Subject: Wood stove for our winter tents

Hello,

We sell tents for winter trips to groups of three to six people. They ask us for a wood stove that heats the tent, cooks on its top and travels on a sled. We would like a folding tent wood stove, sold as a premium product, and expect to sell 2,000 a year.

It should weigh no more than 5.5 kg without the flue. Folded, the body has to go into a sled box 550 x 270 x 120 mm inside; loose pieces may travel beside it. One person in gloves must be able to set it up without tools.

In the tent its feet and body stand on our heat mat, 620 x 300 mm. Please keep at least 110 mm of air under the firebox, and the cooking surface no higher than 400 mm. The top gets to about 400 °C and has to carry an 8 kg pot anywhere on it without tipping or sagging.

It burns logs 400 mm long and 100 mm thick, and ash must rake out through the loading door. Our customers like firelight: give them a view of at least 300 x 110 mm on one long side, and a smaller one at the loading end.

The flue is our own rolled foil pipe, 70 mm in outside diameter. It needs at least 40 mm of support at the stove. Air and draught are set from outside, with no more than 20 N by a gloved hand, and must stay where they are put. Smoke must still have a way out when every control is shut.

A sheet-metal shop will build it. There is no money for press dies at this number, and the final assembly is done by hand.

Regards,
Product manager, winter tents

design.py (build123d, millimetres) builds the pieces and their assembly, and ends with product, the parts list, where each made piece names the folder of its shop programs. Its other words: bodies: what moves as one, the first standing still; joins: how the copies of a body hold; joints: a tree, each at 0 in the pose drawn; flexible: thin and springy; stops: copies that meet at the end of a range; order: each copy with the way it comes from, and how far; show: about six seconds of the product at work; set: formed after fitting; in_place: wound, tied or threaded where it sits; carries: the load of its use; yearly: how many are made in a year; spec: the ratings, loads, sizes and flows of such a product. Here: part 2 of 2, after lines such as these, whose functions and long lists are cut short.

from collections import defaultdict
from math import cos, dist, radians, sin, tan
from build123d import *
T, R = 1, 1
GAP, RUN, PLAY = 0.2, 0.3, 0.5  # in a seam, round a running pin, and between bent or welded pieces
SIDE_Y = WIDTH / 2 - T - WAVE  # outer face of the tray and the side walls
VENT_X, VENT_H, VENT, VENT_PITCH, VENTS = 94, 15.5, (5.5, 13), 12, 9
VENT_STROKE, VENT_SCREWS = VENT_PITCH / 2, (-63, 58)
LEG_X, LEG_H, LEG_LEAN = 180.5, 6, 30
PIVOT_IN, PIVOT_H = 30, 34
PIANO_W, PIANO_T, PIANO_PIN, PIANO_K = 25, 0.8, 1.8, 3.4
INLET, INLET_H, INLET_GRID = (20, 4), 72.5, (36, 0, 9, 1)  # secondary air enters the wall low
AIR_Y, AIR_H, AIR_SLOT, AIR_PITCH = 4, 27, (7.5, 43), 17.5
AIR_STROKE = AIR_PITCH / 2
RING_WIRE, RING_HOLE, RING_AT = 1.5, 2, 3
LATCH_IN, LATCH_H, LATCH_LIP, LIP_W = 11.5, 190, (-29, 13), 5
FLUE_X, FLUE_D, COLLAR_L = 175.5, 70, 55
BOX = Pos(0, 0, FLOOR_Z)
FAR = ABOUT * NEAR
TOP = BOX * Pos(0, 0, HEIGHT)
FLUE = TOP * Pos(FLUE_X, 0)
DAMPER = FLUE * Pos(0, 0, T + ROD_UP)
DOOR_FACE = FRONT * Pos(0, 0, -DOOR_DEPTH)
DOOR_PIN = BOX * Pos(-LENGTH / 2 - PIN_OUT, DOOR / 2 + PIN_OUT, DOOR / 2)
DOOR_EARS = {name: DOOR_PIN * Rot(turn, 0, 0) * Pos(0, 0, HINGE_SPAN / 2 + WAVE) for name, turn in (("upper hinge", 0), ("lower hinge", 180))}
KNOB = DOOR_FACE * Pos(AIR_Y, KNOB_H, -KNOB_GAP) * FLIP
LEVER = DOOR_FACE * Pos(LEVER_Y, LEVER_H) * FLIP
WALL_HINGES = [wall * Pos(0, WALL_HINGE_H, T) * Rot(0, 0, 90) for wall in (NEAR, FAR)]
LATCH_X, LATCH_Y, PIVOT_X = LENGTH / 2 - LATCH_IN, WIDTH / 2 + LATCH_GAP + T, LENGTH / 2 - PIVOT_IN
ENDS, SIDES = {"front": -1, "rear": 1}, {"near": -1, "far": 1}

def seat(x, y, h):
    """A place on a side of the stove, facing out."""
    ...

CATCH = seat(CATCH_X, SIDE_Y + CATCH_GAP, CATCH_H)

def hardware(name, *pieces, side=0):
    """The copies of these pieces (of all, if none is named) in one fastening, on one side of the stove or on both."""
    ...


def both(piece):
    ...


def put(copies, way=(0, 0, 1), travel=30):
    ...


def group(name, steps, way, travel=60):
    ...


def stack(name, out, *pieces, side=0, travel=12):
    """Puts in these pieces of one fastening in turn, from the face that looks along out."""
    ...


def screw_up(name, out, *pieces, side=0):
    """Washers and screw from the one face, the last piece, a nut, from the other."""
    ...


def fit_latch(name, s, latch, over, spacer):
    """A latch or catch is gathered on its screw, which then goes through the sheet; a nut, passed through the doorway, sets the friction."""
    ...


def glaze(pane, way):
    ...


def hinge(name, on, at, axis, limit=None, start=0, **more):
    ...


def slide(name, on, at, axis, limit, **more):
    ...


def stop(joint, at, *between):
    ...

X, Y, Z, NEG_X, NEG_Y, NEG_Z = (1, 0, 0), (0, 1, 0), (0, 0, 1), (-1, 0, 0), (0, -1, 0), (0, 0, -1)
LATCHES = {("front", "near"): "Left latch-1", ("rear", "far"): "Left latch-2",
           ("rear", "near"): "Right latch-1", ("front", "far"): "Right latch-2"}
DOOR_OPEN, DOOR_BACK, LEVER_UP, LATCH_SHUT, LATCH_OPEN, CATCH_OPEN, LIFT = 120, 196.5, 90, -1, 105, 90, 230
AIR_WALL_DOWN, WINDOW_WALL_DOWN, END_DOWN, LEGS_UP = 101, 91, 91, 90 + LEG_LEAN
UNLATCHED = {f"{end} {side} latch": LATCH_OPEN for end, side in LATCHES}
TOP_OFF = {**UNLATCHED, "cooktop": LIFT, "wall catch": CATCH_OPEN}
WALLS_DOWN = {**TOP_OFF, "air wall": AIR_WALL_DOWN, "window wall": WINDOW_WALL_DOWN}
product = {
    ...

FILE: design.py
    "bodies": {
        "tray": ["Tray-1"],
        "front legs": ["Leg frame-1"],
        "rear legs": ["Leg frame-2"],
        "near vent": ["Tray shutter-1", *hardware("near vent")],
        "far vent": ["Tray shutter-2", *hardware("far vent")],
        "window wall": ["Window wall-1", "Wall hinge moving leaf-1", "Side pane-1", "Side pane tape-1", "Pane frame-1", *hardware("frame")],
        "air wall": ["Air wall-1", "Wall hinge moving leaf-2", "Duct skin-1", *hardware("catch")],
        "wall catch": ["Wall catch-1"],
        "front panel": ["Front panel-1", *both("Frame leaf"), "Keeper-1", *both("Blind rivet"), *hardware("front latches"),
                        *hardware("upper hinge"), *hardware("lower hinge")],
        "rear panel": ["Rear panel-1", "Rear stiffener-1", *hardware("rear latches")],
        **{f"{end} {side} latch": [copy] for (end, side), copy in LATCHES.items()},
        "door": ["Door-1", "Door leaf-1", "Door pane-1", "Door pane tape-1", "Pane retainer-1", *hardware("retainer"), *hardware("lever")],
        "lever": ["Door lever-1"],
        "door vent": ["Door shutter-1", "Knob-1", *hardware("knob")],
        "ring": ["Pull ring-1"],
        "cooktop": ["Cooktop-1", "Top stiffener-1", "Baffle-1", "Collar flange-1", "Collar-1",
                    *[f"{piece}-{k}" for piece in ("Thumb screw", "Clinch nut") for k in (1, 2, 3)]],
        "damper": ["Damper rod-1", "Damper disc-1", "Dome nut-1", "Damper spring-1", "Spring seat-1", "Thin nut-1"],
    },
    "joins": [
        # Spot welds
        *[[copy, "Tray-1", "weld"] for copy in both("Floor rib") + both("Wall hinge fixed leaf")],
        ["Wall hinge moving leaf-1", "Window wall-1", "weld"],
        ["Wall hinge moving leaf-2", "Air wall-1", "weld"],
        ["Duct skin-1", "Air wall-1", "weld"],
        ["Rear stiffener-1", "Rear panel-1", "weld"],
        ["Door leaf-1", "Door-1", "weld"],
        *[[copy, "Front panel-1", "weld"] for copy in both("Frame leaf")],  # set to the door in the jig
        ["Top stiffener-1", "Cooktop-1", "weld"],
        # TIG welds
        ["Collar-1", "Collar flange-1", "weld"],
        ["Damper disc-1", "Damper rod-1", "weld"],
        ["Spring seat-1", "Damper rod-1", "weld"],
        # Cold joins. The nuts are clinched: the sheet flows into their knurl and undercut
        *[[f"Clinch nut-{k}", "Cooktop-1", "press"] for k in (1, 2, 3)],
        ["Baffle-1", "Top stiffener-1", "rests"],
    ],
    "joints": [
        *[hinge(f"{end} legs", "tray", BOX * Pos(e * LEG_X, 0, LEG_H), [0, e, 0], LEGS_UP, lifted=True,
                holds_by=[hardware(f"{end} legs", "Wave washer")[0], copy]) for (end, e), copy in zip(ENDS.items(), both("Leg frame"))],
        *[slide(f"{side} vent", "tray", seat(VENT_X, s * SIDE_Y, VENT_H), X, VENT_STROKE,
                holds_by=[hardware(f"{side} vent", "Washer")[0], "Tray-1"]) for side, s in SIDES.items()],
        *[hinge(f"{end} panel", "tray", BOX * Pos(e * PIVOT_X, 0, PIVOT_H), [0, -e, 0], END_DOWN, after=WALLS_DOWN, holds_by="hand")
          for end, e in ENDS.items()],  # upright, its weight keeps it on its stop
        *[hinge(f"{end} {side} latch", f"{end} panel", seat(ENDS[end] * LATCH_X, SIDES[side] * LATCH_Y, LATCH_H), [0, ENDS[end], 0],
                129 if (end, side) == ("front", "far") else 142, LATCH_SHUT,  # one meets the door's hinge
                holds_by=[hardware(f"{end} latches", "Disc spring", side=SIDES[side])[0], copy]) for (end, side), copy in LATCHES.items()],
        slide("cooktop", "tray", TOP, Z, LIFT, loose=True, after=UNLATCHED),  # it lies on the walls and lifts right off
        hinge("air wall", "tray", WALL_HINGES[1] * Pos(0, 0, PIANO_K / 2), X, AIR_WALL_DOWN, after=TOP_OFF,
              holds_by=["Wall catch-1", "Rear panel-1"]),
        hinge("wall catch", "air wall", CATCH, Y, holds_by=[*hardware("catch", "Disc spring"), "Wall catch-1"]),
        hinge("window wall", "tray", WALL_HINGES[0] * Pos(0, 0, PIANO_K / 2), NEG_X, WINDOW_WALL_DOWN,
              after={**TOP_OFF, "air wall": AIR_WALL_DOWN}, holds_by="hand"),  # upright, its glass leans it out on the end panels
        hinge("door", "front panel", DOOR_PIN, NEG_Z, DOOR_BACK, after={"lever": LEVER_UP},
              holds_by=[*hardware("upper hinge", "Wave washer"), "Door leaf-1"]),
        hinge("lever", "door", LEVER, NEG_X, 315, holds_by=[*hardware("lever", "Wave washer"), "Door lever-1"]),
        slide("door vent", "door", KNOB, NEG_Y, AIR_STROKE, holds_by=[*hardware("knob", "Washer"), "Door-1"]),
        hinge("ring", "door vent", KNOB * Pos(0, 0, RING_AT), Y, slack=True),
        hinge("damper", "cooktop", DAMPER, X, holds_by=["Damper spring-1", "Collar-1"]),
    ],
    "stops": [
        # Each stop names one of the places that meet together
        *[stop(f"{end} legs", at, leg, other) for end, leg in zip(ENDS, both("Leg frame"))
          for at, other in ((0, "Tray-1"), (LEGS_UP, "Floor rib-1"))],
        *[stop(f"{end} panel", 0, f"{end.title()} panel-1", "Tray-1") for end in ENDS],
        *[stop(f"{side} vent", at, hardware(f"{side} vent", "Pivot screw")[0], "Tray-1") for side in SIDES for at in (0, VENT_STROKE)],
        *[stop(f"{end} {side} latch", LATCH_SHUT, copy, "Cooktop-1") for (end, side), copy in LATCHES.items()],
        # Swung right back, out of the way of the logs, the door's corner lies along the panel's
        *[stop("door", at, "Door-1", "Front panel-1") for at in (0, DOOR_BACK)],
        stop("lever", 0, "Door lever-1", "Keeper-1"),
        *[stop("door vent", at, "Knob-1", "Door-1") for at in (0, AIR_STROKE)],
    ],
    "order": [
        put("Tray-1"),
        put(both("Floor rib"), NEG_Z),
        put(["Wall hinge fixed leaf-1", "Wall hinge moving leaf-1"], Y),
        put(["Wall hinge fixed leaf-2", "Wall hinge moving leaf-2"], NEG_Y),
        put("Window wall-1", NEG_Y),
        *group("air wall", [put("Air wall-1"), put("Duct skin-1", NEG_Y)], Y),
        *[step for (side, s), shutter in zip(SIDES.items(), both("Tray shutter")) for step in (
            put(shutter, (0, -s, 0)),
            *screw_up(f"{side} vent", (0, s, 0), "Washer", "Slide spring", "Pivot screw", "Lock nut"),
            put([c for end in ENDS for name in ("legs", "panel") for c in hardware(f"{end} {name}", "Wave washer", side=s)], (0, s, 0)))],
        put(both("Leg frame"), NEG_Z),
        *group("rear", [put("Rear panel-1"), put("Rear stiffener-1", NEG_X)], X),
        *group("front", [put("Front panel-1"), put(both("Frame leaf"), NEG_X)], NEG_X),
        *[step for end in ENDS for name, screw in (("legs", "Leg screw"), ("panel", "Pivot screw")) for s in SIDES.values()
          for step in screw_up(f"{end} {name}", (0, s, 0), "Lock washer", screw, "Lock nut", side=s)],
        *fit_latch("catch", 1, "Wall catch-1", ("Catch screw", "Disc spring"), "Catch spacer"),
        *glaze("Side pane", NEG_Y),
        put("Pane frame-1", NEG_Y),
        *screw_up("frame", NEG_Y, "Washer", "Lock washer", "Screw", "Nut"),
        *group("cooktop", [
            put("Cooktop-1"),
            put([f"Clinch nut-{k}" for k in (1, 2, 3)], NEG_Z),
            put("Top stiffener-1", NEG_Z),
            *group("collar", [
                put("Collar flange-1"),
                put("Collar-1"),
                *group("rod", [put("Damper rod-1"), put("Spring seat-1", NEG_X, 110), put("Damper spring-1", NEG_X, 110)], X, 90),
                {"put": ["Damper disc-1"], "path": [[0, -6, 0], [0, 0, 90]]},
                put("Thin nut-1", NEG_X),
                put("Dome nut-1", NEG_X)], Z),
            put([f"Thumb screw-{k}" for k in (1, 2, 3)], Z),
            {"put": ["Baffle-1"], "path": [[0, 0, T + GAP], [-8, 0, 0], [0, 0, -40]]}], Z),
        *[step for (end, side), latch in LATCHES.items()
          for step in fit_latch(f"{end} latches", SIDES[side], latch, ("Leg screw", "Lock washer", "Disc spring"), "Latch spacer")],
        *group("door", [
            put("Door-1"),
            put("Door leaf-1", Y),
            put("Door lever-1", NEG_X),
            *screw_up("lever", NEG_X, "Wave washer", "Lock washer", "Pivot screw", "Lock nut"),
            put("Door shutter-1", X),
            *stack("knob", NEG_X, "Washer", "Slide spring"),
            put("Knob-1", NEG_X),
            *stack("knob", X, "Lock nut"),
            {"put": ["Pull ring-1"], "in_place": "opened"},
            *glaze("Door pane", X),
            put("Pane retainer-1", X),
            *screw_up("retainer", NEG_X, "Washer", "Lock washer", "Screw", "Nut")], NEG_X),
        *[step for name, out in zip(DOOR_EARS, (Z, NEG_Z))
          for step in (*stack(name, Y, "Wave washer"), *screw_up(name, out, "Pivot screw", "Lock nut"))],
        put("Keeper-1", NEG_Y),
        put(both("Blind rivet"), NEG_Y),
    ],
    "show": [
        {"move": {"lever": LEVER_UP}, "seconds": 0.5},
        {"move": {"door": DOOR_OPEN}, "seconds": 1},
        {"move": {"door": 0}, "seconds": 0.7},
        {"move": {"lever": 0, "door vent": AIR_STROKE, "near vent": VENT_STROKE, "far vent": VENT_STROKE, "damper": 90}, "seconds": 1},
        {"move": UNLATCHED, "seconds": 0.5},
        {"move": {"cooktop": LIFT}, "seconds": 0.6},
        {"move": {"wall catch": CATCH_OPEN}, "seconds": 0.3},
        {"move": {"air wall": AIR_WALL_DOWN}, "seconds": 0.6},
        {"move": {"window wall": WINDOW_WALL_DOWN}, "seconds": 0.6},
        {"move": {"front panel": END_DOWN, "rear panel": END_DOWN}, "seconds": 0.8},
    ],
    "carries": [{"on": ["Cooktop-1"], "newtons": 100}],

    "spec": {
        "size": [555, None, None],
        "grams": 4800,
        "hot": {"Cooktop-1": 400},
        # The seams have no seals, so the shutters and the damper throttle the air but never shut it off
        "flows": [{"of": "air", "bar": 0, "in": list(inlet.position), "out": list((FLUE * Pos(0, 0, COLLAR_L - 2)).position),
                   "open": {"door vent": 0, "near vent": 0, "damper": 0}, "bore": bore} for inlet, bore in (
            (DOOR_FACE * Pos(AIR_Y + AIR_PITCH, AIR_H, T / 2), 5),
            (seat(VENT_X, T / 2 - SIDE_Y, VENT_H), 4),
            (FAR * Pos(0, INLET_H, T / 2), 3))],
    },
}
